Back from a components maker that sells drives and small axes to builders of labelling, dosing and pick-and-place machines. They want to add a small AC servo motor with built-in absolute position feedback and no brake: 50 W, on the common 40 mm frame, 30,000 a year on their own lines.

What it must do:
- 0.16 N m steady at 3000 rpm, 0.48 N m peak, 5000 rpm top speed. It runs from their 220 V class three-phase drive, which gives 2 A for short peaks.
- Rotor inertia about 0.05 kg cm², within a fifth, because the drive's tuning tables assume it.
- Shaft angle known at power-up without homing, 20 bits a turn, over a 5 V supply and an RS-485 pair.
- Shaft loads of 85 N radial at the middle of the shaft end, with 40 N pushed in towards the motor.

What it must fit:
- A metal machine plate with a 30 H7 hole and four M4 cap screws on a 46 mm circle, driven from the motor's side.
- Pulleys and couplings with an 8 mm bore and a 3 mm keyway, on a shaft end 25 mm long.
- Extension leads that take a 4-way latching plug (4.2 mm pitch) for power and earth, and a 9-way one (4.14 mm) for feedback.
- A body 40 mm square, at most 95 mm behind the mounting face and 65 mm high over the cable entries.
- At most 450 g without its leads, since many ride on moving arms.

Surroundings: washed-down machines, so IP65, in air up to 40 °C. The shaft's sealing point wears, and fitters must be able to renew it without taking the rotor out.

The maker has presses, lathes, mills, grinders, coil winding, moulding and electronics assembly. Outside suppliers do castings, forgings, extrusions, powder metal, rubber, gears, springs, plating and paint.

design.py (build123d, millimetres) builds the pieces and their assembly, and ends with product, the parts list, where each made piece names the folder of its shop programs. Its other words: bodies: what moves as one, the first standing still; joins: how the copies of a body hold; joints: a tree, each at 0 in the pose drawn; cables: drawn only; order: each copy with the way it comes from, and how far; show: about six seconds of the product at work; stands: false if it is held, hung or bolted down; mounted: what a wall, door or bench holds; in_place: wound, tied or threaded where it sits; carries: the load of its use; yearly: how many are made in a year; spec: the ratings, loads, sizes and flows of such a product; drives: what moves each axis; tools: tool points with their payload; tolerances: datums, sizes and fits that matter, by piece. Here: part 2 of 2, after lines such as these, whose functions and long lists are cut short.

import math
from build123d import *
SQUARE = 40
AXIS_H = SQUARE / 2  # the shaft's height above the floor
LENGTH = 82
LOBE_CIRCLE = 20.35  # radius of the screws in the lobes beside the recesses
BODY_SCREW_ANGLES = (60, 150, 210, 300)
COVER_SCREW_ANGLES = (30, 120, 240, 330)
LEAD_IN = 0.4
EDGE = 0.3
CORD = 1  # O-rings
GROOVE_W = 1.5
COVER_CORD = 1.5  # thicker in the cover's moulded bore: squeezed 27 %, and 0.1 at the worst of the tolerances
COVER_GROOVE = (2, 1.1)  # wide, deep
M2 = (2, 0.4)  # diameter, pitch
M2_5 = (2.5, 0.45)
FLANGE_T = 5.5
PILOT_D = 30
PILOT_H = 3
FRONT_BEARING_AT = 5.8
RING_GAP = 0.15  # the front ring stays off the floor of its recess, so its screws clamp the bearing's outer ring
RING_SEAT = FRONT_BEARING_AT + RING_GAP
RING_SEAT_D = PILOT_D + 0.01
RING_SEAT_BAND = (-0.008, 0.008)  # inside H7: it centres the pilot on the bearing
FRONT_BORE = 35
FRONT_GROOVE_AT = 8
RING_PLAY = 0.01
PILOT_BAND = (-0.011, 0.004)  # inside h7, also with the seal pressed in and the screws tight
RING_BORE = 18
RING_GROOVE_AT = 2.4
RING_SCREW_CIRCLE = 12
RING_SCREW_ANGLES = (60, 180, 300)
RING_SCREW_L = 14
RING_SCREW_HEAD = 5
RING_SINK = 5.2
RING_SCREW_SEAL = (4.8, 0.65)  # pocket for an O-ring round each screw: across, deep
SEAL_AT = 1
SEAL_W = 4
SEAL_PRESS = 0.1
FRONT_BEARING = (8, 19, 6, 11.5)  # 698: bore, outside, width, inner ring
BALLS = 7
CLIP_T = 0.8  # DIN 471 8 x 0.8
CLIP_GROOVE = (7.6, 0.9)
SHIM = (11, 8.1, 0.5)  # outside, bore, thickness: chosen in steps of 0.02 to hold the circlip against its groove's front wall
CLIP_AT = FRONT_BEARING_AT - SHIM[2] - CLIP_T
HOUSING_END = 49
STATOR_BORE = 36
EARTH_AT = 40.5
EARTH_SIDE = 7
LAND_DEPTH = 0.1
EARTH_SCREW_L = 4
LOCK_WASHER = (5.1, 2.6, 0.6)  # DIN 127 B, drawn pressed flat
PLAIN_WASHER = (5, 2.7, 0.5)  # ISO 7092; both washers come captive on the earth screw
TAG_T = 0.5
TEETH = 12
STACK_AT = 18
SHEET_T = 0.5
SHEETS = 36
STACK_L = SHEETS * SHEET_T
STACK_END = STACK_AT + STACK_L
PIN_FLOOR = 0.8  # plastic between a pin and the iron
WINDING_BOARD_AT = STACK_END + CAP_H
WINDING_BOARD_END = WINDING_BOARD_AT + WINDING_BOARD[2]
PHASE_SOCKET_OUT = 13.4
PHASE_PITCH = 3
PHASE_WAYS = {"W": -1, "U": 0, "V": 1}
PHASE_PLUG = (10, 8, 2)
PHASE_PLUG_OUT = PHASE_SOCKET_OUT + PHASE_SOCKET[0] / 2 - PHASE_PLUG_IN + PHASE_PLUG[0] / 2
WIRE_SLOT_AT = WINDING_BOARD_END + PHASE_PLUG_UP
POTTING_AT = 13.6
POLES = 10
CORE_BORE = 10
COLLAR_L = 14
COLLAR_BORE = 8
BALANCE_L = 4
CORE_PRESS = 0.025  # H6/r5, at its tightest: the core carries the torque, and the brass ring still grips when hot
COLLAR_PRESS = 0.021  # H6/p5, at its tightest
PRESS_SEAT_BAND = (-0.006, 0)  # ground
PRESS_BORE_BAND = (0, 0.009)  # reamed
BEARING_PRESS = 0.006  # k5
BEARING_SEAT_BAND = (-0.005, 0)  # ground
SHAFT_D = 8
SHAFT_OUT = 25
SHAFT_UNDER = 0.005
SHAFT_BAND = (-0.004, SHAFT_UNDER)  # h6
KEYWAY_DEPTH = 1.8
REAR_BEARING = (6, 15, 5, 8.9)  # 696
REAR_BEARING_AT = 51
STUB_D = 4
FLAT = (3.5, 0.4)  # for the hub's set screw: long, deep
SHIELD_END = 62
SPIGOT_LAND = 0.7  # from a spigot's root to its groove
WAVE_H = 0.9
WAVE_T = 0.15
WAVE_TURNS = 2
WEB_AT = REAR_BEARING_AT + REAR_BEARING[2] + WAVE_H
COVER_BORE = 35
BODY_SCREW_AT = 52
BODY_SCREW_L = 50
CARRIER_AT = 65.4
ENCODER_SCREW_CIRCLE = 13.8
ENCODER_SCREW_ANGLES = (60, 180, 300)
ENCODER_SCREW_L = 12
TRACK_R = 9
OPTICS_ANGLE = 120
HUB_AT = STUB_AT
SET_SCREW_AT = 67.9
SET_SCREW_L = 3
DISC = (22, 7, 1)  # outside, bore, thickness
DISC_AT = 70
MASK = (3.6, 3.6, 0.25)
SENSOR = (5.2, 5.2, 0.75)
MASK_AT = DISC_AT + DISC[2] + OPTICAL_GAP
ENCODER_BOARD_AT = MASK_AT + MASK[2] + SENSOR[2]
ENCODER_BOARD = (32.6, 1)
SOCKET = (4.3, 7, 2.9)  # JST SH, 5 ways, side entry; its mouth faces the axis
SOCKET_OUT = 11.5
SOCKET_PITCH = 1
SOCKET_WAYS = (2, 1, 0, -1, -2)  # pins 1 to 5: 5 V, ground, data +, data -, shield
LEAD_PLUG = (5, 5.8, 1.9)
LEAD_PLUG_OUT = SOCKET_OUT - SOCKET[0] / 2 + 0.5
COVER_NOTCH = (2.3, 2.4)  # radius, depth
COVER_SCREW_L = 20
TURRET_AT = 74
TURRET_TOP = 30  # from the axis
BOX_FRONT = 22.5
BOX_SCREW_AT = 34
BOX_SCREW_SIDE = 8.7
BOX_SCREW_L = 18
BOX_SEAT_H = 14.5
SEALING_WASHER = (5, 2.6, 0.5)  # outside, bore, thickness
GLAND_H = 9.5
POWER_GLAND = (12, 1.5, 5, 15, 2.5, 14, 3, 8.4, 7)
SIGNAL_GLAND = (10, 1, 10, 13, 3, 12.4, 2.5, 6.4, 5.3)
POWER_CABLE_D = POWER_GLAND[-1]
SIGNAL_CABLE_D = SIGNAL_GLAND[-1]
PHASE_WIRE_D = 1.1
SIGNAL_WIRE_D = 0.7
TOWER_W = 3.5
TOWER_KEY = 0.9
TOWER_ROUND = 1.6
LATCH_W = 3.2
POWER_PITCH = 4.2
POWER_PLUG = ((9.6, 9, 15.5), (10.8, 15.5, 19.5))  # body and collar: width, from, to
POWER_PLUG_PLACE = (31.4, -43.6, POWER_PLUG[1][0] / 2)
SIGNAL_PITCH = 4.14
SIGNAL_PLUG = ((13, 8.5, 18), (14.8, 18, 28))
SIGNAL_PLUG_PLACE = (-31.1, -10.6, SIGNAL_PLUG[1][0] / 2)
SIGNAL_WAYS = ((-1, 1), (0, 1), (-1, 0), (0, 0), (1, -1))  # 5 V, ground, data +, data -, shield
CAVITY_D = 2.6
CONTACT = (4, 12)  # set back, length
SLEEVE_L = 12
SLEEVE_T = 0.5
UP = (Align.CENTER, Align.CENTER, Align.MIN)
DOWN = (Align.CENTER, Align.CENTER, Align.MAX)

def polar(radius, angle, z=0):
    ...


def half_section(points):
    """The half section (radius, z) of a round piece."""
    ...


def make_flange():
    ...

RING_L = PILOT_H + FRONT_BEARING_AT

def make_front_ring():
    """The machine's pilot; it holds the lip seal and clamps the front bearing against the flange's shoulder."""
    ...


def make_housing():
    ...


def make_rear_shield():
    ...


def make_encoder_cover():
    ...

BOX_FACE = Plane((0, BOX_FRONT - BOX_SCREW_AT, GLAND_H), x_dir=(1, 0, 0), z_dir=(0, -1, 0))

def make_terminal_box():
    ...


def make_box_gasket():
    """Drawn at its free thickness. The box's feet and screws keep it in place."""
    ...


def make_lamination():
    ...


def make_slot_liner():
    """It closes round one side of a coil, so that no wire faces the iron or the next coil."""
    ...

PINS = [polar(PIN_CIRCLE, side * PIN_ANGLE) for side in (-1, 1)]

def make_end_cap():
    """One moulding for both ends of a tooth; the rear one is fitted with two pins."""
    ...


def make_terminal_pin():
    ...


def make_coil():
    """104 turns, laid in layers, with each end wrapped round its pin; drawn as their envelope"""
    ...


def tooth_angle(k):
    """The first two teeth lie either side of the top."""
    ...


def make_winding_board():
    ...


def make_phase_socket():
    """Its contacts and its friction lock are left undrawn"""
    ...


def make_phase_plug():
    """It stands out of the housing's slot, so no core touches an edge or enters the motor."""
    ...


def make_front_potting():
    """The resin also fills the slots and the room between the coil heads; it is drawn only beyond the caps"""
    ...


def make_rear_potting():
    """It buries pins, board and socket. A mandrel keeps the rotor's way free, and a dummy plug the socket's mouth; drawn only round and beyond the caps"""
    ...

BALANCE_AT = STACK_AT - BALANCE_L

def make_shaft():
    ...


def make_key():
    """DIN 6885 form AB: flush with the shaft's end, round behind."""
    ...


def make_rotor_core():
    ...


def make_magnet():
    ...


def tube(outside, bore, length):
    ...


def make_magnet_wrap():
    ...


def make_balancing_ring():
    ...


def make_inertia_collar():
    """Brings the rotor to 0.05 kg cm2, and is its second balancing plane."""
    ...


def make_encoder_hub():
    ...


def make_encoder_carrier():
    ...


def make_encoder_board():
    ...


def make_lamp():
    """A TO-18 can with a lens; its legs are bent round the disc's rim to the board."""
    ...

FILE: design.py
def block(size):
    with BuildPart() as piece:
        Box(*size, align=UP)
    return piece.part


def make_board_socket():
    with BuildPart() as socket:
        Box(*SOCKET, align=UP)
        with Locations((-SOCKET[0] / 2, 0, SOCKET[2] / 2)):
            Box(LEAD_PLUG[0] + 1, *LEAD_PLUG[1:], mode=Mode.SUBTRACT)
    return socket.part


# ---------------------------------------------------------------- standard parts


def screw(thread, length, head):
    """The shank points down from z = 0; head is its half section above."""
    r, tip = thread[0] / 2, 0.6 * thread[1]
    with BuildPart() as piece:
        revolve(half_section([(0, -length), (r - tip, -length), (r, tip - length), *head]), Axis.Z)
    return piece.part


def key_socket(flats, top, depth):
    with BuildPart() as socket:
        with BuildSketch(Plane.XY.offset(top)):
            RegularPolygon(flats / 2, 6, major_radius=False)
        extrude(amount=-depth)
    return socket.part


def make_cap_screw(length):
    """ISO 4762, M2.5."""
    with BuildPart() as piece:
        add(screw(M2_5, length, [(1.25, 0), (2.25, 0), (2.25, 2.25), (2.05, 2.5), (0, 2.5)]))
        add(key_socket(2, 2.5, 1.4), mode=Mode.SUBTRACT)
    return piece.part


def make_pan_screw(length):
    """ISO 7045, M2."""
    with BuildPart() as piece:
        add(screw(M2, length, [(1, 0), (2, 0), (2, 0.75), (1.75, 1.3), (1.2, 1.6), (0, 1.6)]))
        with Locations((0, 0, 1.6)):
            for turn in (0, 90):
                Box(2, 0.45, 0.9, rotation=(0, 0, turn), align=DOWN, mode=Mode.SUBTRACT)
    return piece.part


def make_ring_screw():
    """DIN 7991, M2.5; z = 0 is the top of its head."""
    r = RING_SCREW_HEAD / 2
    with BuildPart() as piece:
        add(screw(M2_5, RING_SCREW_L, [(1.25, 1.25 - RING_SINK / 2), (r, r - RING_SINK / 2), (r, 0), (0, 0)]))
        add(key_socket(1.5, 0, 1.1), mode=Mode.SUBTRACT)
    return piece.part


def make_set_screw():
    with BuildPart() as piece:
        add(screw(M2, SET_SCREW_L, [(1, 0), (0, 0)]))
        add(key_socket(0.9, 0, 1.2), mode=Mode.SUBTRACT)
    return piece.part


def ball_track(bearing):
    """Radius of the balls' circle, and of a ball."""
    bore, outside, _, _ = bearing
    return (bore + outside) / 4, (outside - bore) * 0.15


def make_inner_ring(bearing):
    bore, _, width, inner = bearing
    circle, ball = ball_track(bearing)
    with BuildPart() as ring:
        add(tube(inner, bore, width))
        with Locations((0, 0, width / 2)):
            Torus(circle, ball + 0.01, mode=Mode.SUBTRACT)
    return ring.part


def make_outer_ring(bearing):
    """Its two shields and its balls are drawn as one with it"""
    _, outside, width, inner = bearing
    circle, ball = ball_track(bearing)
    with BuildPart() as ring:
        add(tube(outside, inner + 0.5, width))
        chamfer(ring.edges().filter_by(GeomType.CIRCLE).group_by(SortBy.RADIUS)[-1], EDGE)
        with Locations((0, 0, width / 2)):
            Cylinder(circle + 0.6 * ball, 2 * ball + 0.6, mode=Mode.SUBTRACT)
            with PolarLocations(circle, BALLS):
                Sphere(ball, rotation=(0, 90, 0))
    return ring.part


def make_o_ring(outside, cord=CORD):
    with BuildPart() as ring:
        Torus((outside - cord) / 2, cord / 2)
    return ring.part


def make_seal_case():
    r = (RING_BORE + SEAL_PRESS) / 2
    with BuildPart() as case:
        revolve(half_section([(4.8, 0.4), (6, 0.4), (6.3, 0.8), (6.6, 0.4), (7.6, 0.4), (7.9, 0), (r - 0.2, 0), (r, 0.2), (r, SEAL_W), (r - 0.5, SEAL_W), (r - 0.5, 1.1), (4.8, 1.1)]), Axis.Z)
    return case.part


def make_seal_lip():
    r = SHAFT_D / 2
    with BuildPart() as lip:
        revolve(half_section([(4.8, 0.6), (4.8, 1.1), (6.5, 1.1), (6.5, 1.5), (5, 1.5), (r + 0.3, 2.7), (r - 0.15, 2.4), (r + 0.3, 1.1), (r + 0.3, 0.6)]), Axis.Z)
    return lip.part


def make_circlip():
    inner, lug, width, gap = CLIP_GROOVE[0] / 2, 3.2, 1.5, 1.8
    with BuildPart() as ring:
        with BuildSketch():
            with Locations((0, 0.2 * width)):
                Circle(inner + 0.8 * width)
            with Locations((0, -0.6 * inner)):
                Rectangle(gap + 4.8, inner + lug, align=(Align.CENTER, Align.MAX))
            Circle(inner + lug, mode=Mode.INTERSECT)
            Circle(inner, mode=Mode.SUBTRACT)
            Rectangle(gap, inner + 2 * lug, align=(Align.CENTER, Align.MAX), mode=Mode.SUBTRACT)
            with Locations((-2.1, -5.4), (2.1, -5.4)):
                Circle(0.6, mode=Mode.SUBTRACT)
        extrude(amount=CLIP_T)
    return ring.part


def make_wave_washer():
    """Two nested turns of three waves; 1.4 high when free, so it presses with 18 N. Drawn as one ring at the working height"""
    thickness = WAVE_TURNS * WAVE_T
    wave = (WAVE_H - thickness) / 2
    rims = [Edge.make_spline([polar(d / 2, a, wave + wave * math.cos(math.radians(3 * a))) for a in range(0, 360, 10)], periodic=True) for d in (11.8, 14.6)]
    with BuildPart() as washer:
        extrude(Face.make_surface_from_curves(*rims), amount=thickness, dir=(0, 0, 1))
    return washer.part


def make_earth_tag():
    bend, tail, wide = 3.5, 6.5, 2.5
    with BuildPart() as tag:
        Cylinder(2.4, TAG_T, align=UP)
        Box(bend, wide, TAG_T, align=(Align.MIN, Align.CENTER, Align.MIN))
        with Locations(Location((bend, 0, TAG_T / 2), (90, 0, 0))):
            Cylinder(TAG_T / 2, wide)
        with Locations(Location((bend, 0, TAG_T / 2), (0, -45, 0))):
            Box(tail - wide / 2, wide, TAG_T, align=(Align.MIN, Align.CENTER, Align.CENTER))
            with Locations((tail - wide / 2, 0, 0)):
                Cylinder(wide / 2, TAG_T)
                Cylinder(0.6, 3 * TAG_T, mode=Mode.SUBTRACT)
        Cylinder(1.35, 3 * TAG_T, mode=Mode.SUBTRACT)
    return tag.part


def make_gland(gland):
    """A low gland; its hexagon seats on z = 0 and the cable leaves along +z. Body, pressure nut and O-ring are drawn as one"""
    d, pitch, thread_l, flats, hex_h, collar, collar_l, mouth, _ = gland
    corner, top = 0.56 * flats, hex_h + collar_l
    with BuildPart() as body:
        with BuildSketch():
            RegularPolygon(flats / 2, 6, major_radius=False)
        extrude(amount=hex_h)
        revolve(half_section([(0, 0), (corner, 0), (corner, hex_h - 0.5), (flats / 2 - 0.1, hex_h), (0, hex_h)]), Axis.Z, mode=Mode.INTERSECT)
        revolve(half_section([(0, -thread_l), (d / 2 - pitch / 2, -thread_l), (d / 2, pitch / 2 - thread_l), (d / 2, hex_h), (collar / 2, hex_h), (collar / 2, top - EDGE),
                              (collar / 2 - EDGE, top), (0, top)]), Axis.Z)
        Cylinder(mouth / 2, 4 * top, mode=Mode.SUBTRACT)
    return body.part


def make_gland_insert(gland):
    """Drawn as the pressure nut squeezes it onto its cable, which it seals and holds."""
    _, _, _, _, hex_h, _, collar_l, mouth, cable = gland
    return tube(mouth, cable, hex_h + collar_l - 0.6)


# ---------------------------------------------------------------- plugs: the mating face lies on y = 0, the lead leaves along +y


def across(y):
    """A sketch plane across a plug at y; it extrudes rearward with a negative amount."""
    return Plane.XZ.offset(-y)


def plug_housing(count, pitch, keys, bevelled, blocks, corner, latch):
    """count x count towers; keys gives, by column and row, the side of each keyed tower, whose two edges there are bevelled or rounded; latch is its side view."""
    with BuildPart() as plug:
        for i, j in [(i - (count - 1) / 2, j - (count - 1) / 2) for i in range(count) for j in range(count)]:
            with BuildSketch(across(0)) as tower:
                with Locations((i * pitch, j * pitch)):
                    Rectangle(TOWER_W, TOWER_W)
                if (i, j) in keys:
                    corners = tower.vertices().sort_by(Axis((0, 0, 0), keys[i, j]))[2:]
                    chamfer(corners, TOWER_KEY) if bevelled else fillet(corners, TOWER_ROUND)
            extrude(amount=-blocks[0][1])
        for (width, start, end), radius in zip(blocks, (corner, 0.4)):
            with BuildSketch(across(start)):
                RectangleRounded(width, width, radius)
            extrude(amount=start - end)
        with BuildSketch(Plane.YZ):
            Polygon(*latch, align=None)
        extrude(amount=LATCH_W / 2, both=True)
    return plug.part


def make_power_plug():
    top, rear = POWER_PLUG[0][0] / 2, POWER_PLUG[1][2]
    latch = [(2.2, top + 1.6), (3, top + 1), (4.5, top + 1), (4.5, top + 2.2), (10, top + 2.2), (10, top), (12, top), (12, top + 2.2), (16.5, top + 2.4), (16.5, top + 3.6), (3.6, top + 3.5)]
    with BuildPart() as plug:
        add(plug_housing(2, POWER_PITCH, {(-0.5, 0.5): (0, -1, 0), (0.5, -0.5): (0, -1, 0)}, True, POWER_PLUG, 0.6, latch))
        with Locations((0, 15.5, top + 3.1)):  # thumb pad
            Box(5.2, 2.6, 1.4)
        for side in (-1, 1):  # the latch's springs, either side of it
            with BuildSketch(Plane.YZ.offset(side * LATCH_W / 2)):
                Polygon((9, top), (11.5, top), (11.5, top + 1.4), (15, top + 2.5), (15, top + 3.4), (10.5, top + 2.4), (10.5, top + 0.7), (9, top + 0.7), align=None)
            extrude(amount=side * 1.2)
        with BuildSketch(across(0)):
            with GridLocations(POWER_PITCH, POWER_PITCH, 2, 2):
                Rectangle(1.8, 1.8)
        extrude(amount=-CONTACT[0], mode=Mode.SUBTRACT)
        with BuildSketch(across(CONTACT[0])):
            with GridLocations(POWER_PITCH, POWER_PITCH, 2, 2):
                Circle(CAVITY_D / 2)
        extrude(amount=-rear, mode=Mode.SUBTRACT)
    return plug.part


def make_signal_plug():
    top, (collar, _, rear) = SIGNAL_PLUG[0][0] / 2, SIGNAL_PLUG[1]
    latch = [(3.6, top + 1.4), (4.4, top + 0.7), (6, top + 0.7), (6, top + 2.2), (11.5, top + 2.2), (11.5, top), (13.5, top), (13.5, top + 2), (18, top + 2), (18, top + 3), (4.8, top + 3.4)]
    with BuildPart() as plug:
        add(plug_housing(3, SIGNAL_PITCH, {(0, 1): (0, -1, 0), (-1, 0): (1, 0, 0), (0, -1): (0, 1, 0)}, False, SIGNAL_PLUG, 1, latch))
        with BuildSketch(Plane.XY.offset(top)):  # the latch's feet, with sloping fronts
            Polygon((-LATCH_W / 2, 8.6), (LATCH_W / 2, 8.6), (2.8, 10.5), (2.8, 14), (-2.8, 14), (-2.8, 10.5), align=None)
        extrude(amount=2.6)
        with Locations((0, 7, top + 3)):  # pip on the latch
            Cone(0.7, 0.4, 0.8, align=UP)
        with BuildSketch(across(rear)):  # finger grips
            Polygon((-collar / 2 - 2.8, collar / 2), (-collar / 2 - 2.8, 0.3), (-collar / 2, -collar / 2 + 0.5), (collar / 2, -collar / 2 + 0.5), (collar / 2 + 2.8, 0.3),
                    (collar / 2 + 2.8, collar / 2), align=None)
        extrude(amount=2)
        with BuildSketch(across(0)):
            with GridLocations(SIGNAL_PITCH, SIGNAL_PITCH, 3, 3):
                Circle(CAVITY_D / 2)
        extrude(amount=-rear, mode=Mode.SUBTRACT)
    return plug.part


def make_contact():
    with BuildPart() as contact:
        with BuildSketch(across(0)):
            Circle(CAVITY_D / 2)
            Circle(CAVITY_D / 2 - 0.5, mode=Mode.SUBTRACT)
        extrude(amount=-CONTACT[1])
    return contact.part


def make_sleeve(width, cable):
    """Heat-shrink sleeve from a plug's back down to its cable; it is drawn butted to the plug, over whose end it is shrunk"""
    with BuildPart() as sleeve:
        for wall, mode in ((0, Mode.ADD), (SLEEVE_T, Mode.SUBTRACT)):
            with BuildSketch(across(0)):
                RectangleRounded(width - 2 * wall, width - 2 * wall, 1.5 - wall)
            with BuildSketch(across(SLEEVE_L)):
                size = cable + 2 * (SLEEVE_T - wall)
                RectangleRounded(size, size, size / 2 - 0.05)
            loft(mode=mode)
    return sleeve.part


# ---------------------------------------------------------------- places

MOTOR = Plane((0, 0, AXIS_H), x_dir=(0, 0, 1), z_dir=(0, 1, 0)).location
FLIP = Rot(180, 0, 0)
BOX = Pos(0, BOX_SCREW_AT, SQUARE)
POWER_ENTRY = BOX * BOX_FACE.location * Rot(0, 0, 90)
SIGNAL_ENTRY = Pos(0, TURRET_AT, AXIS_H + TURRET_TOP) * Rot(0, 0, 90)
EARTH = Pos(EARTH_SIDE, EARTH_AT, SQUARE - LAND_DEPTH) * Rot(0, 0, 225)
POWER_WAYS = ((-0.5, 0.5), (-0.5, -0.5), (0.5, -0.5), (0.5, 0.5))  # U, V, W, earth


def at(station, angle=0, radius=0):
    return MOTOR * Rot(0, 0, angle) * Pos(radius, 0, station)


def on_teeth(station):
    return [at(station, tooth_angle(k)) for k in range(TEETH)]


STACK_MID = STACK_AT + STACK_L / 2
BOARD_BACK = ENCODER_BOARD_AT + ENCODER_BOARD[1]

if __name__ == "__main__":
    lamination, liner, end_cap, pin, coil, magnet = make_lamination(), make_slot_liner(), make_end_cap(), make_terminal_pin(), make_coil(), make_magnet()
    body_screw, box_screw, ring_screw = make_cap_screw(BODY_SCREW_L), make_cap_screw(BOX_SCREW_L), make_ring_screw()
    encoder_screw, cover_screw, contact = make_pan_screw(ENCODER_SCREW_L), make_pan_screw(COVER_SCREW_L), make_contact()
    screw_o_ring, sealing_washer = make_o_ring(M2_5[0] + 2 * CORD), tube(*SEALING_WASHER)
    assembly = Compound(children=[
        at(0) * make_flange(),  # Flange-1
        at(-PILOT_H) * make_front_ring(),  # Front ring-1
        *[at(-PILOT_H, a, RING_SCREW_CIRCLE) * FLIP * ring_screw for a in RING_SCREW_ANGLES],  # Ring screw
        at(SEAL_AT) * make_seal_case(),  # Shaft seal case-1
        at(SEAL_AT) * make_seal_lip(),  # Shaft seal lip-1
        at(RING_GROOVE_AT + GROOVE_W / 2) * make_o_ring(PILOT_D),  # Ring O-ring-1
        *[at(RING_SEAT - (RING_SCREW_SEAL[1] + RING_GAP) / 2, a, RING_SCREW_CIRCLE) * screw_o_ring for a in RING_SCREW_ANGLES],  # Screw O-ring
        at(CLIP_AT + CLIP_T) * tube(*SHIM),  # Shim-1
        at(FRONT_BEARING_AT) * make_outer_ring(FRONT_BEARING),  # Front bearing outer-1
        at(FRONT_BEARING_AT) * make_inner_ring(FRONT_BEARING),  # Front bearing inner-1
        at(CLIP_AT) * make_circlip(),  # Circlip-1
        at(FRONT_GROOVE_AT + GROOVE_W / 2) * make_o_ring(FRONT_BORE),  # Flange O-ring-1
        at(FLANGE_T) * make_housing(),  # Housing-1
        *[place * Pos(0, 0, n * SHEET_T) * lamination for place in on_teeth(STACK_AT) for n in range(SHEETS)],  # Lamination
        *[place * side * liner for place in on_teeth(STACK_MID) for side in (Pos(), FLIP)],  # Slot liner
        *[place * FLIP * end_cap for place in on_teeth(STACK_AT)],  # End cap
        *[place * end_cap for place in on_teeth(STACK_END)],  # End cap
        *[place * Pos(spot) * pin for place in on_teeth(STACK_END + PIN_FLOOR) for spot in PINS],  # Terminal pin
        *[place * coil for place in on_teeth(STACK_MID)],  # Coil
        at(WINDING_BOARD_AT) * make_winding_board(),  # Winding board-1
        at(WINDING_BOARD_END, 0, PHASE_SOCKET_OUT) * make_phase_socket(),  # Phase socket-1
        at(WIRE_SLOT_AT, 0, PHASE_PLUG_OUT) * make_phase_plug(),  # Phase plug-1
        at(POTTING_AT) * make_front_potting(),  # Front potting-1
        at(STACK_END) * make_rear_potting(),  # Rear potting-1
        at(0) * make_shaft(),  # Shaft-1
        at(-SHAFT_OUT, 0, SHAFT_D / 2 - KEYWAY_DEPTH) * make_key(),  # Key-1
        at(BALANCE_AT) * make_balancing_ring(),  # Balancing ring-1
        at(STACK_AT) * make_rotor_core(),  # Rotor core-1
        *[at(STACK_AT, k * 360 / POLES) * magnet for k in range(POLES)],  # Magnet
        at(STACK_AT) * make_magnet_wrap(),  # Magnet wrap-1
        at(STACK_END) * make_inertia_collar(),  # Inertia collar-1
        at(REAR_BEARING_AT) * make_outer_ring(REAR_BEARING),  # Rear bearing outer-1
        at(REAR_BEARING_AT) * make_inner_ring(REAR_BEARING),  # Rear bearing inner-1
        at(WEB_AT - WAVE_H) * make_wave_washer(),  # Wave washer-1
        at(HOUSING_END) * make_rear_shield(),  # Rear shield-1
        at(HOUSING_END - SPIGOT_LAND - GROOVE_W / 2) * make_o_ring(STATOR_BORE),  # Shield O-ring-1
        *[at(BODY_SCREW_AT, a, LOBE_CIRCLE) * body_screw for a in BODY_SCREW_ANGLES],  # Body screw
        at(CARRIER_AT) * make_encoder_carrier(),  # Encoder carrier-1
        at(CARRIER_AT, OPTICS_ANGLE, TRACK_R) * make_lamp(),  # Encoder lamp-1
        at(HUB_AT) * make_encoder_hub(),  # Encoder hub-1
        at(SET_SCREW_AT, 0, STUB_D / 2 - FLAT[1] + SET_SCREW_L) * Rot(0, 90, 0) * make_set_screw(),  # Set screw-1
        at(DISC_AT) * tube(*DISC),  # Code disc-1
        at(MASK_AT, OPTICS_ANGLE, TRACK_R) * block(MASK),  # Encoder mask-1
        at(MASK_AT + MASK[2], OPTICS_ANGLE, TRACK_R) * block(SENSOR),  # Encoder sensor-1
        at(ENCODER_BOARD_AT) * make_encoder_board(),  # Encoder board-1
        at(BOARD_BACK, 0, SOCKET_OUT) * make_board_socket(),  # Board socket-1
        at(BOARD_BACK + (SOCKET[2] - LEAD_PLUG[2]) / 2, 0, LEAD_PLUG_OUT) * block(LEAD_PLUG),  # Board plug-1
        *[at(BOARD_BACK, a, ENCODER_SCREW_CIRCLE) * encoder_screw for a in ENCODER_SCREW_ANGLES],  # Encoder screw
        at(SHIELD_END + SPIGOT_LAND + COVER_GROOVE[0] / 2) * make_o_ring(COVER_BORE, COVER_CORD),  # Cover O-ring-1
        at(SHIELD_END) * make_encoder_cover(),  # Encoder cover-1
        *[at(LENGTH - COVER_NOTCH[1], a, LOBE_CIRCLE) * cover_screw for a in COVER_SCREW_ANGLES],  # Cover screw
        SIGNAL_ENTRY * make_gland(SIGNAL_GLAND),  # Signal gland-1
        SIGNAL_ENTRY * make_gland_insert(SIGNAL_GLAND),  # Signal gland insert-1
        EARTH * make_earth_tag(),  # Earth tag-1
        EARTH * Pos(0, 0, TAG_T) * tube(*PLAIN_WASHER),  # Plain washer-1
        EARTH * Pos(0, 0, TAG_T + PLAIN_WASHER[2]) * tube(*LOCK_WASHER),  # Lock washer-1
        EARTH * Pos(0, 0, TAG_T + PLAIN_WASHER[2] + LOCK_WASHER[2]) * make_cap_screw(EARTH_SCREW_L),  # Earth screw-1
        BOX * make_box_gasket(),  # Box gasket-1
        BOX * make_terminal_box(),  # Terminal box-1
        *[BOX * Pos(x, 0, BOX_SEAT_H) * sealing_washer for x in (-BOX_SCREW_SIDE, BOX_SCREW_SIDE)],  # Sealing washer
        *[BOX * Pos(x, 0, BOX_SEAT_H + SEALING_WASHER[2]) * box_screw for x in (-BOX_SCREW_SIDE, BOX_SCREW_SIDE)],  # Box screw
        POWER_ENTRY * make_gland(POWER_GLAND),  # Power gland-1
        POWER_ENTRY * make_gland_insert(POWER_GLAND),  # Power gland insert-1
        Pos(POWER_PLUG_PLACE) * make_power_plug(),  # Power plug-1
        *[Pos(POWER_PLUG_PLACE) * Pos(i * POWER_PITCH, CONTACT[0], j * POWER_PITCH) * contact for i, j in POWER_WAYS],  # Power contact
        Pos(POWER_PLUG_PLACE) * Pos(0, POWER_PLUG[1][2]) * make_sleeve(POWER_PLUG[1][0] - 0.4, POWER_CABLE_D),  # Power sleeve-1
        Pos(SIGNAL_PLUG_PLACE) * make_signal_plug(),  # Signal plug-1
        *[Pos(SIGNAL_PLUG_PLACE) * Pos(i * SIGNAL_PITCH, CONTACT[0], j * SIGNAL_PITCH) * contact for i, j in SIGNAL_WAYS],  # Signal contact
        Pos(SIGNAL_PLUG_PLACE) * Pos(0, SIGNAL_PLUG[1][2]) * make_sleeve(SIGNAL_PLUG[0][0], SIGNAL_CABLE_D),  # Signal sleeve-1
    ])


# ---------------------------------------------------------------- leads

FORWARD, REARWARD, RISING, FALLING = (0, -1, 0), (0, 1, 0), (0, 0, 1), (0, 0, -1)


def cable(d, finish, points, start, end):
    """A cable on the frame through points, leaving along start and arriving along end."""
    points = [Vector(p) for p in points]
    ways = [Vector(start), *[((b - a).normalized() + (c - b).normalized()).normalized() for a, b, c in zip(points, points[1:], points[2:])], Vector(end)]
    return {"d": d, "finish": finish, "through": [["frame", [round(v, 2) for v in p], [round(v, 3) for v in way]] for p, way in zip(points, ways)]}


GLAND_Z = SQUARE + GLAND_H
POWER_JACKET = (Vector(0, BOX_FRONT + POWER_GLAND[2] + 3.5, GLAND_Z), Vector(POWER_PLUG_PLACE) + (0, POWER_PLUG[1][2] + 7, 0))  # its two ends
SIGNAL_JACKET = (Vector(0, TURRET_AT, AXIS_H + TURRET_TOP - SIGNAL_GLAND[2] + 3), Vector(SIGNAL_PLUG_PLACE) + (0, SIGNAL_PLUG[1][2] + 8, 0))
POWER_RUN = [(0, BOX_FRONT, GLAND_Z), (0, 17, GLAND_Z), (0.2, 14.5, 49.3), (1.6, 10, 48), (7, 5, 44.7), (16, 7, 43.6), (22.5, 9, 41), (26.7, 9, 35), (29.2, 7, 25), (30, 3, 14), (30.4, -3, 7.3),
             POWER_JACKET[1] + (0, 5, 0)]
SIGNAL_RUN = [(0, TURRET_AT, 50), (0, TURRET_AT, 54.6), (-0.6, 73, 57.1), (-2.7, 69.5, 58.1), (-7, 64, 54.8), (-9.8, 62, 49.5), (-13.1, 62, 43.5), (-17, 64, 37.5), (-21.5, 66, 34.8), (-26.1, 68, 33.9),
              (-30.3, 68, 30.3), (-32.3, 66, 24.2), (-32.8, 60, 18.2), (-32.8, 51, 13.6), (-32.2, 38, 9.3), SIGNAL_JACKET[1] + (0, 5, 0)]
CORE_COLOURS = ("red plastic", "white plastic", "black plastic", "green plastic")
SIGNAL_COLOURS = ("red plastic", "black plastic", "blue plastic", "white plastic", "grey plastic")
POWER_CORES = [Vector(-1.2, 0, 1.2), Vector(1.2, 0, 1.2), Vector(-1.2, 0, -1.2), Vector(1.2, 0, -1.2)]  # U, V, W and earth in the jacket
PHASE_END = {name: at(WIRE_SLOT_AT, 0, PHASE_PLUG_OUT).position + (way * PHASE_PITCH, 0, 0) for name, way in PHASE_WAYS.items()}
CORE_RUNS = {
    "U": [(-1.1, 35.5, 50.9), (-0.5, 40.2, 49.2)],
    "V": [(1.2, 35.5, 50.9), (2.2, 40.2, 49.2)],
    "W": [(-1.7, 35.5, 48.6), (-2.6, 40.2, 47.6)],
}
EARTH_LOOP = [(2.4, 35.2, 49), (4.4, 38.2, 52), (6.8, 40.4, 52.4), (7.9, 41.3, 49.6), (6.7, 40.1, 46.8), (3.8, 37.4, 45.8)]  # longer than the phases: the last core to tear
LOOP_TURN = [(77.4 + y, 22 + z) for y, z, _ in (polar(2.1, -a) for a in range(0, 181, 30))]
SERVICE_LOOP = [(74.6, 39.8), (76.3, 37), (78, 34.5), (79.2, 31), (79.5, 27), (79.5, 24), *LOOP_TURN, (75.3, 24)]  # y, z: lets the cover come off while the lead is plugged in
TAG_EYE = (EARTH * Pos(3.5, 0, TAG_T / 2) * Rot(0, -45, 0) * Pos(5.25, 0, 0)).position
BOARD_PLUG_END = at(BOARD_BACK + SOCKET[2] / 2, 0, LEAD_PLUG_OUT - LEAD_PLUG[0] / 2).position


def contact_tail(place, pitch, way):
    return Vector(place) + (way[0] * pitch, sum(CONTACT), way[1] * pitch)


def tooth_stack(k):
    return [f"Lamination-{k * SHEETS + n + 1}" for n in range(SHEETS)]


def copies(name, count):
    return [f"{name}-{n + 1}" for n in range(count)]


def put(names, way=None, travel=20):
    names = [names] if isinstance(names, str) else names
    return {"put": names, "from": list(way), "travel": travel} if way else {"put": names}


def outward(angle):
    return [round(v, 4) for v in at(0, angle, 1).position - MOTOR.position]


def wound_tooth(k):
    """Stack, caps, pins, liners and coil of one tooth."""
    first, *others = tooth_stack(k)
    return {"group": f"tooth {k + 1}", "steps": [
        put(first), *[put(sheet, REARWARD, 2) for sheet in others],  # in the die, which delivers the stack bonded
        put(f"End cap-{k + 1}", FORWARD, 5), put(f"End cap-{TEETH + k + 1}", REARWARD, 5), put([f"Terminal pin-{2 * k + n}" for n in (1, 2)], REARWARD, 5),
        put(f"Slot liner-{2 * k + 1}", outward(tooth_angle(k) + 90), 6), put(f"Slot liner-{2 * k + 2}", outward(tooth_angle(k) - 90), 6),  # the winder's jaws hold them by their open flaps
        {"put": [f"Coil-{k + 1}"], "in_place": "wound"}]}  # from pin to pin; the wraps are dip-soldered and the flaps folded shut


def tooth_joins(k):
    stack, beside = tooth_stack(k), tooth_stack((k + 1) % TEETH)
    front_cap, rear_cap, pins = f"End cap-{k + 1}", f"End cap-{TEETH + k + 1}", [f"Terminal pin-{2 * k + n}" for n in (1, 2)]
    return [
        *[[a, b, "glue"] for a, b in zip(stack, stack[1:])],  # bonding varnish
        *[[stack[n], beside[n], "weld"] for n in WELD_SHEETS],  # laser spots on the outer seam
        [front_cap, stack[0], "glue"], [rear_cap, stack[-1], "glue"],  # potting resin, as for liners and coil
        *[[f"Slot liner-{2 * k + n}", stack[SHEETS // 2], "glue"] for n in (1, 2)],
        [f"Coil-{k + 1}", front_cap, "glue"], ["Front potting-1", front_cap, "glue"],
        *[join for pin in pins for join in ([pin, rear_cap, "press"], [pin, f"Coil-{k + 1}", "solder"], [pin, "Winding board-1", "solder"])]]


WELD_SHEETS = (6, 14, 21, 29)
BEARING_CLEARANCE = "MC4, 0.008 to 0.013 radial"  # both bearings are ordered so: the press fit and the warm shaft take up most of it
SEAL = "rotary shaft seal 8 x 18 x 4, steel case, FKM lip"
POWER_GLAND_NAME = "low brass cable gland M12 x 1.5 x 5 with O-ring, cable 5 to 7 mm, IP68"
SIGNAL_GLAND_NAME = "low brass cable gland M10 x 1 x 10 with O-ring, cable 4 to 6 mm, IP68"
POWER_PLUG_NAME = "Mini-Fit Jr. plug, 4 ways, with crimp sockets, 600 V 9 A"
SIGNAL_PLUG_NAME = "Mini-Universal MATE-N-LOK plug, 9 ways, with crimp sockets"
BOARD_CONNECTOR = "JST SH connector, 5 ways, keyed, side entry, 1 A"
PHASE_CONNECTOR = "wire-to-board connector, 3 ways, 3 mm pitch, keyed, friction lock, side entry, 400 V 3 A"
SENSOR_NAME = "three-track nonius phased photodiode array under its glass mask, differential outputs, 5 V"
RESIN = "epoxy potting resin, mineral filled, class F"


def made(folder, material, finish, **more):
    return {"folder": folder, "material": material, "finish": finish, **more}


def bought(name, material, finish, grams, **more):
    return {"bought": name, "material": material, "finish": finish, "grams": grams, **more}


def male_thread(thread, start, end):
    return [{"male": True, "d": thread[0], "pitch": thread[1], "from": [0, 0, start], "to": [0, 0, end]}]


def held(d, z, band):
    """A round face of diameter d at z, held to a band about its size as drawn."""
    return {"at": [0, d / 2, z], "size": list(band)}


product = {
    "name": "AC servo motor, 40 mm, 50 W",
    "yearly": 30000,
    "pieces": {
        "Flange": made("flange", "aluminium A380", "bright aluminium"),
        "Front ring": made("front_ring", "aluminium 6061-T6", "bright aluminium"),
        "Housing": made("housing", "aluminium 6063-T6", "black anodised"),
        "Rear shield": made("rear_shield", "aluminium A380", "black paint"),

        "Encoder cover": made("encoder_cover", "PA6-GF30 V0", "black plastic"),
        "Terminal box": made("terminal_box", "aluminium A380", "black paint"),
        "Box gasket": made("box_gasket", "rubber NBR", "black rubber"),
        "Lamination": made("lamination", "electrical steel M400-50A", "steel"),
        "Slot liner": made("slot_liner", "PET", "white plastic", set=True),
        "End cap": made("end_cap", "PPS-GF40", "black plastic"),
        "Winding board": made("winding_board", "FR4", "green"),
        "Shaft": made("shaft", "steel C45", "bright steel"),
        "Rotor core": made("rotor_core", "sintered steel", "steel"),
        "Balancing ring": made("balancing_ring", "brass C360", "brass"),
        "Inertia collar": made("inertia_collar", "free-cutting steel 11SMnPb30", "steel"),
        "Encoder carrier": made("encoder_carrier", "PPS-GF40", "black plastic"),
        "Encoder hub": made("encoder_hub", "aluminium 6061-T6", "aluminium"),
        "Encoder board": made("encoder_board", "FR4", "green"),
        "Coil": bought("enamelled copper winding wire 0.2 mm, grade 2, class F, 5.6 m", "copper", "copper", 1.6),
        "Terminal pin": bought("knurled bobbin terminal pin 0.6 x 3.8", "brass, tinned", "tinned", 0.01),
        "Front potting": bought(RESIN, "epoxy resin", "black plastic", 2),
        "Rear potting": bought(RESIN, "epoxy resin", "black plastic", 5),
        "Magnet": bought("neodymium rotor magnet N42SH, bread-loaf 18 x 5 x 1.9", "neodymium", "nickel", 1.2),
        "Magnet wrap": bought("glass banding tape 0.2 x 18, resin bonded", "glass fibre", "beige plastic", 0.4),
        "Key": bought("parallel key DIN 6885 AB 3 x 3 x 16", "steel C45", "bright steel", 1.1),
        "Front bearing outer": {"bought": "BEARING 698", "clearance": BEARING_CLEARANCE},
        "Front bearing inner": {"bought": "BEARING 698", "clearance": BEARING_CLEARANCE},
        "Rear bearing outer": {"bought": "BEARING 696", "clearance": BEARING_CLEARANCE},
        "Rear bearing inner": {"bought": "BEARING 696", "clearance": BEARING_CLEARANCE},
        "Shim": bought("shim ring 8 x 11 x 0.5", "steel", "steel", 0.17),
        "Circlip": bought("shaft circlip DIN 471 8 x 0.8, groove 7.6 x 0.9", "spring steel", "blackened spring steel", 0.24, flexible=True),
        "Wave washer": bought(f"wave spring washer for bearing 696, 14.6 x 11.8 x {WAVE_T}, {WAVE_TURNS} nested turns, 1.4 free, 35 N/mm", "spring steel", "bright steel", 0.1, flexible=True),
        "Shaft seal case": bought(SEAL, "stainless steel", "bright steel", 1.2),
        "Shaft seal lip": bought(SEAL, "rubber FKM", "black rubber", 0.1),
        "Ring O-ring": {"bought": "ORING 28x1"},
        "Screw O-ring": {"bought": "ORING 2.5x1"},
        "Flange O-ring": {"bought": "ORING 33x1"},
        "Shield O-ring": {"bought": "ORING 34x1"},
        "Cover O-ring": {"bought": "ORING 32x1.5"},
        "Ring screw": bought("countersunk socket screw DIN 7991 M2.5 x 14", "stainless steel", "bright steel", 0.55, threads=male_thread(M2_5, -1.5, -RING_SCREW_L)),
        "Body screw": {"bought": f"ISO4762 M2.5x{BODY_SCREW_L}", "finish": "bright steel"},
        "Box screw": {"bought": f"ISO4762 M2.5x{BOX_SCREW_L}", "finish": "bright steel"},
        "Sealing washer": bought("soft aluminium sealing washer 2.6 x 5 x 0.5", "aluminium", "bright aluminium", 0.02),
        "Plain washer": bought("small plain washer M2.5, ISO 7092, 2.7 x 5 x 0.5", "steel", "zinc steel", 0.055),
        "Lock washer": bought("spring lock washer M2.5, DIN 127 B, 2.6 x 5.1 x 0.6", "spring steel", "zinc steel", 0.07),
        "Phase socket": bought(PHASE_CONNECTOR, "nylon", "white plastic", 0.2),
        "Phase plug": bought(PHASE_CONNECTOR, "nylon", "white plastic", 0.3),
        "Earth screw": {"bought": f"ISO4762 M2.5x{EARTH_SCREW_L}"},
        "Encoder screw": {"bought": f"ISO7045 M2x{ENCODER_SCREW_L}"},
        "Cover screw": {"bought": f"ISO7045 M2x{COVER_SCREW_L}", "finish": "blackened steel"},
        "Set screw": {"bought": f"ISO4026 M2x{SET_SCREW_L}"},
        "Earth tag": bought("heavy earthing tag M2.5, 0.5 thick, tail bent up 45 deg", "brass, tinned", "tinned", 0.13),
        "Code disc": bought("glass code disc 22 x 7 x 1, 256 lines with nonius tracks of 255 and 240", "glass", "clear", 0.85),
        "Encoder lamp": bought("infrared LED TO-18 with collimating lens, 850 nm, 20 mA", "steel and glass", "nickel", 0.3),
        "Encoder sensor": bought(SENSOR_NAME, "silicon on laminate", "black plastic", 0.08),
        "Encoder mask": bought(SENSOR_NAME, "glass", "clear", 0.01),
        "Board socket": bought(BOARD_CONNECTOR, "nylon", "white plastic", 0.1),
        "Board plug": bought(BOARD_CONNECTOR, "nylon", "white plastic", 0.1),
        "Power gland": bought(POWER_GLAND_NAME, "brass", "nickel-plated", 8, threads=male_thread(POWER_GLAND, 0, -POWER_GLAND[2])),
        "Power gland insert": bought(POWER_GLAND_NAME, "rubber NBR", "black rubber", 0.1),
        "Signal gland": bought(SIGNAL_GLAND_NAME, "brass", "nickel-plated", 7.7, threads=male_thread(SIGNAL_GLAND, 0, -SIGNAL_GLAND[2])),
        "Signal gland insert": bought(SIGNAL_GLAND_NAME, "rubber NBR", "black rubber", 0.1),
        "Power plug": bought(POWER_PLUG_NAME, "nylon", "black plastic", 1.5),
        "Power contact": bought(POWER_PLUG_NAME, "brass, tinned", "dark grey steel", 0.15),
        "Signal plug": bought(SIGNAL_PLUG_NAME, "nylon", "black plastic", 3.5),
        "Signal contact": bought(SIGNAL_PLUG_NAME, "brass, tinned", "dark grey steel", 0.15),
        "Power sleeve": bought("adhesive-lined heat-shrink sleeve 16/4", "polyolefin", "black rubber", 0.3),
        "Signal sleeve": bought("adhesive-lined heat-shrink sleeve 19/5", "polyolefin", "black rubber", 0.3),
    },
    "bodies": {
        "frame": ["Flange-1", "Housing-1"],
        "rotor": ["Shaft-1", "Key-1", "Circlip-1", "Shim-1", "Front bearing inner-1", "Rear bearing inner-1", "Balancing ring-1", "Rotor core-1", *copies("Magnet", POLES), "Magnet wrap-1",
                  "Inertia collar-1", "Encoder hub-1", "Set screw-1", "Code disc-1"],
    },
    # The earth screw has a lock washer; all other screws are set with thread locker, which isn't listed as a join
    "joins": [
        *[join for k in range(TEETH) for join in tooth_joins(k)],
        [tooth_stack(0)[SHEETS // 2], "Housing-1", "press"],
        ["Phase socket-1", "Winding board-1", "solder"],
        ["Front potting-1", "Housing-1", "glue"],
        ["Rear potting-1", "Housing-1", "glue"],
        *[[name, "Shaft-1", "press"] for name in ("Balancing ring-1", "Rotor core-1", "Inertia collar-1", "Front bearing inner-1", "Rear bearing inner-1")],
        ["Key-1", "Shaft-1", "press"],
        ["Front bearing outer-1", "Front ring-1", "clamp"],
        *[[name, "Rotor core-1", "glue"] for name in copies("Magnet", POLES)],
        *[["Magnet wrap-1", name, "glue"] for name in copies("Magnet", POLES)],
        ["Shaft seal case-1", "Front ring-1", "press"],
        ["Code disc-1", "Encoder hub-1", "glue"],
        ["Encoder lamp-1", "Encoder carrier-1", "glue"],
        *[[name, "Encoder board-1", "solder"] for name in ("Encoder lamp-1", "Encoder sensor-1", "Board socket-1")],
        ["Power sleeve-1", "Power plug-1", "glue"],
        ["Signal sleeve-1", "Signal plug-1", "glue"],
    ],
    "joints": [{"name": "shaft", "type": "hinge", "on": "frame", "moves": "rotor", "at": [0, FRONT_BEARING_AT, AXIS_H], "axis": list(FORWARD)}],
    # 104 turns a tooth, four teeth in series and 0.95 T in the gap give 0.30 N m/A: 0.16 N m at 0.54 A, 50 W at 3000 rpm
    "drives": [{"joint": "shaft", "by": ["Coil-1", "Magnet-1"], "rated": 0.16, "peak": 0.48, "speed": 5000 * 6, "brake": False}],
    "tools": [{"on": "Shaft-1", "at": [0, -SHAFT_OUT / 2, AXIS_H], "payload_kg": 8.6}],  # a motor has no payload: this is its rated radial load of 85 N
    "carries": [{"on": ["Shaft-1"], "newtons": 85}, {"on": ["Shaft-1"], "newtons": 40, "way": list(REARWARD)}],
    # Rails, both from the servo drive in the cabinet, which also holds the fuses, the current limit, the stop circuit and the thermal model:
    #   220 V three-phase, switched, 0.54 A steady, 1.77 A peak: power plug, power lead (4 x 0.25 mm2), phase plug and socket, winding board, twelve coils in star (12.3 ohms a phase)
    #   protective earth: power plug, power lead, earth tag on a bare land of the housing; box and gland through the box's bare feet on two more lands, and through its screws
    #   5 V, 0.12 A, and the RS-485 pair: signal plug, encoder lead (2 shielded pairs), board plug, encoder board (with a TVS array on the pair), lamp and sensor
    # There is no brake and no fan. A lead's cores are drawn only where they leave its jacket, and the leads are drawn about a third of their length
    "cables": [
        cable(POWER_CABLE_D, "black rubber", [POWER_JACKET[0], *POWER_RUN, POWER_JACKET[1]], FORWARD, FORWARD),
        cable(SIGNAL_CABLE_D, "black rubber", [SIGNAL_JACKET[0], *SIGNAL_RUN, SIGNAL_JACKET[1]], RISING, FORWARD),
        *[cable(PHASE_WIRE_D, colour, [POWER_JACKET[0] + core, *CORE_RUNS[name], PHASE_END[name] + (0, 0, PHASE_PLUG[0] / 2 + 1), PHASE_END[name] + (0, 0, PHASE_PLUG[0] / 2), PHASE_END[name]],
                REARWARD, FALLING) for name, core, colour in zip("UVW", POWER_CORES, CORE_COLOURS)],
        cable(PHASE_WIRE_D, CORE_COLOURS[3], [POWER_JACKET[0] + POWER_CORES[3], *EARTH_LOOP, TAG_EYE], REARWARD, (-0.5, -0.5, -0.7)),
        *[cable(PHASE_WIRE_D, colour, [POWER_JACKET[1] + (way[0] * 2.4, 0, way[1] * 2.4), contact_tail(POWER_PLUG_PLACE, POWER_PITCH, way)], FORWARD, FORWARD)
          for way, colour in zip(POWER_WAYS, CORE_COLOURS)],
        *[cable(SIGNAL_WIRE_D, colour, [SIGNAL_JACKET[0] + (0.8 * n, 0, 0), *[(SOCKET_PITCH * n, y, z) for y, z in SERVICE_LOOP], BOARD_PLUG_END + (SOCKET_PITCH * n, 0, 0)], FALLING, RISING)
          for n, colour in zip(SOCKET_WAYS, SIGNAL_COLOURS)],
        *[cable(SIGNAL_WIRE_D, colour, [SIGNAL_JACKET[1] + (way[0] * 1.2, 0, way[1] * 1.2), Vector(SIGNAL_PLUG_PLACE) + (way[0] * SIGNAL_PITCH, SIGNAL_PLUG[1][2], way[1] * SIGNAL_PITCH),
                                        contact_tail(SIGNAL_PLUG_PLACE, SIGNAL_PITCH, way)], FORWARD, FORWARD) for way, colour in zip(SIGNAL_WAYS, SIGNAL_COLOURS)],
    ],
    "order": [
        *[wound_tooth(k) for k in range(TEETH)],
        {"group": "stator", "steps": [put("@tooth 1"), *[put(f"@tooth {k + 1}", REARWARD, 30) for k in range(1, TEETH)], put("Winding board-1", REARWARD, 8), put("Phase socket-1", REARWARD, 5)]},
        {"group": "rotor", "steps": [
            put("Shaft-1"), put("Balancing ring-1", REARWARD, 60), put("Rotor core-1", REARWARD, 60), put("Inertia collar-1", REARWARD, 40),
            *[put(f"Magnet-{k + 1}", outward(k * 360 / POLES), 6) for k in range(POLES)], {"put": ["Magnet wrap-1"], "in_place": "wound"},
            put(["Rear bearing inner-1", "Rear bearing outer-1"], REARWARD, 25)]},
        {"group": "ring", "steps": [put("Front ring-1"), put(["Shaft seal case-1", "Shaft seal lip-1"], FORWARD, 10), put("Ring O-ring-1", REARWARD, 6),
                                    put(copies("Screw O-ring", 3), REARWARD, 3)]},  # grease holds them in their pockets
        {"group": "flange", "steps": [put("Flange-1"), put("Flange O-ring-1", REARWARD, 8), put(["Front bearing inner-1", "Front bearing outer-1"], FORWARD, 15)]},
        {"group": "front end", "steps": [
            put("@rotor"), put("@flange", FORWARD, 42),  # pressed on by the bearing's inner ring
            put("Shim-1", FORWARD, 35), put("Circlip-1", FORWARD, 35),
            put("@ring", FORWARD, 35),  # the lip passes the keyway on a sleeve
            put(copies("Ring screw", 3), FORWARD, 35)]},
        {"group": "shield", "steps": [put("Rear shield-1"), put("Wave washer-1", FORWARD, 15), put("Shield O-ring-1", FORWARD, 6), put("Cover O-ring-1", REARWARD, 6)]},
        {"group": "carrier", "steps": [put("Encoder carrier-1"), put("Encoder lamp-1", FORWARD, 12)]},
        {"group": "reader", "steps": [put("Encoder board-1"), put(["Encoder sensor-1", "Encoder mask-1"], FORWARD, 4),
                                      put(["Board socket-1", "Board plug-1"], REARWARD, 5)]},  # the plug goes in later, with its lead
        {"group": "cover", "steps": [put("Encoder cover-1"), put(["Signal gland-1", "Signal gland insert-1"], RISING, 10)]},
        {"group": "box", "steps": [put("Terminal box-1"), put(["Power gland-1", "Power gland insert-1"], FORWARD, 10)]},
        {"group": "power plug", "steps": [put(["Power plug-1", *copies("Power contact", 4)]), put("Power sleeve-1", REARWARD, 10)]},
        {"group": "signal plug", "steps": [put(["Signal plug-1", *copies("Signal contact", 5)]), put("Signal sleeve-1", REARWARD, 10)]},
        put("Housing-1"), put("@stator", REARWARD, 40),  # into the hot housing, against the step, with the socket under the slot
        {"put": ["Front potting-1"], "in_place": "poured"}, {"put": ["Rear potting-1"], "in_place": "poured"},  # in one pour, under vacuum, with the tapped holes stopped
        put("@front end", FORWARD, 75),
        # the box hangs back on the lead while tag and plug go in; it then slides along the lead to its place, and its gland is tightened last
        put("Box gasket-1", RISING, 10), put("Earth tag-1", RISING, 10), put("Plain washer-1", RISING, 10), put("Lock washer-1", RISING, 10), put("Earth screw-1", RISING, 10),
        put("Phase plug-1", RISING, 12), put("@box", RISING, 15), put(copies("Sealing washer", 2), RISING, 6), put(copies("Box screw", 2), RISING, 25),
        put("@shield", REARWARD, 30), put(copies("Body screw", 4), REARWARD, 70),
        put("@carrier", REARWARD, 12), put("Encoder hub-1", REARWARD, 14), put("Set screw-1", RISING, 20),  # the hub stops on the shaft's shoulder, which sets the gap
        # while the shaft turns in its own bearings, a camera centres the disc's tracks within 0.003 (1.1 arc minutes); ultraviolet light then sets the glue
        put("Code disc-1", REARWARD, 6),
        # on the carrier's dowels; a run against a master encoder then stores the tracks' phase offsets, the remaining error and the poles' angle
        put("@reader", REARWARD, 8), put(copies("Encoder screw", 3), REARWARD, 18),
        put("@cover", REARWARD, 20), put(copies("Cover screw", 4), REARWARD, 28),
        put("@power plug", FORWARD, 20), put("@signal plug", FORWARD, 60), put("Key-1", RISING, 6),
    ],
    "show": [{"move": {"shaft": 90}, "seconds": 0.8}, {"move": {"shaft": 180}, "seconds": 0.8}, {"move": {"shaft": 1080}, "seconds": 2.2}, {"move": {"shaft": 0}, "seconds": 2.2}],
    "tolerances": {
        "Shaft": {"features": [held(SHAFT_D - SHAFT_UNDER, -SHAFT_OUT / 2, SHAFT_BAND), held(CORE_BORE + CORE_PRESS, STACK_MID, PRESS_SEAT_BAND),
                               held(COLLAR_BORE + COLLAR_PRESS, STACK_END + COLLAR_L / 2, PRESS_SEAT_BAND),
                               held(FRONT_BEARING[0] + BEARING_PRESS, FRONT_BEARING_AT + FRONT_BEARING[2] / 2, BEARING_SEAT_BAND),
                               held(REAR_BEARING[0] + BEARING_PRESS, REAR_BEARING_AT + REAR_BEARING[2] / 2, BEARING_SEAT_BAND)]},
        "Rotor core": {"features": [held(CORE_BORE, STACK_L / 2, PRESS_BORE_BAND)]},
        "Balancing ring": {"features": [held(CORE_BORE, BALANCE_L / 2, PRESS_BORE_BAND)]},
        "Inertia collar": {"features": [held(COLLAR_BORE, COLLAR_L / 2, PRESS_BORE_BAND)]},
        "Front ring": {"features": [held(PILOT_D - RING_PLAY, z, PILOT_BAND) for z in (PILOT_H / 2, RING_L - 2 * LEAD_IN)]},  # either side of its groove
        "Flange": {"features": [held(RING_SEAT_D, RING_SEAT / 2, RING_SEAT_BAND)]},
    },
    "stands": False,
    "mounted": ["Flange-1"],
    # volts is the class of the drive, whose current control feeds the winding, and watts the output at the shaft; the motor is never on the mains itself
    "spec": {"grams": 400, "volts": 220, "watts": 50, "ip": 65, "mates": [["Flange-1", "PCD 46"]], "loads": [{"joint": "shaft", "newton_metres": 0.48}]},
}
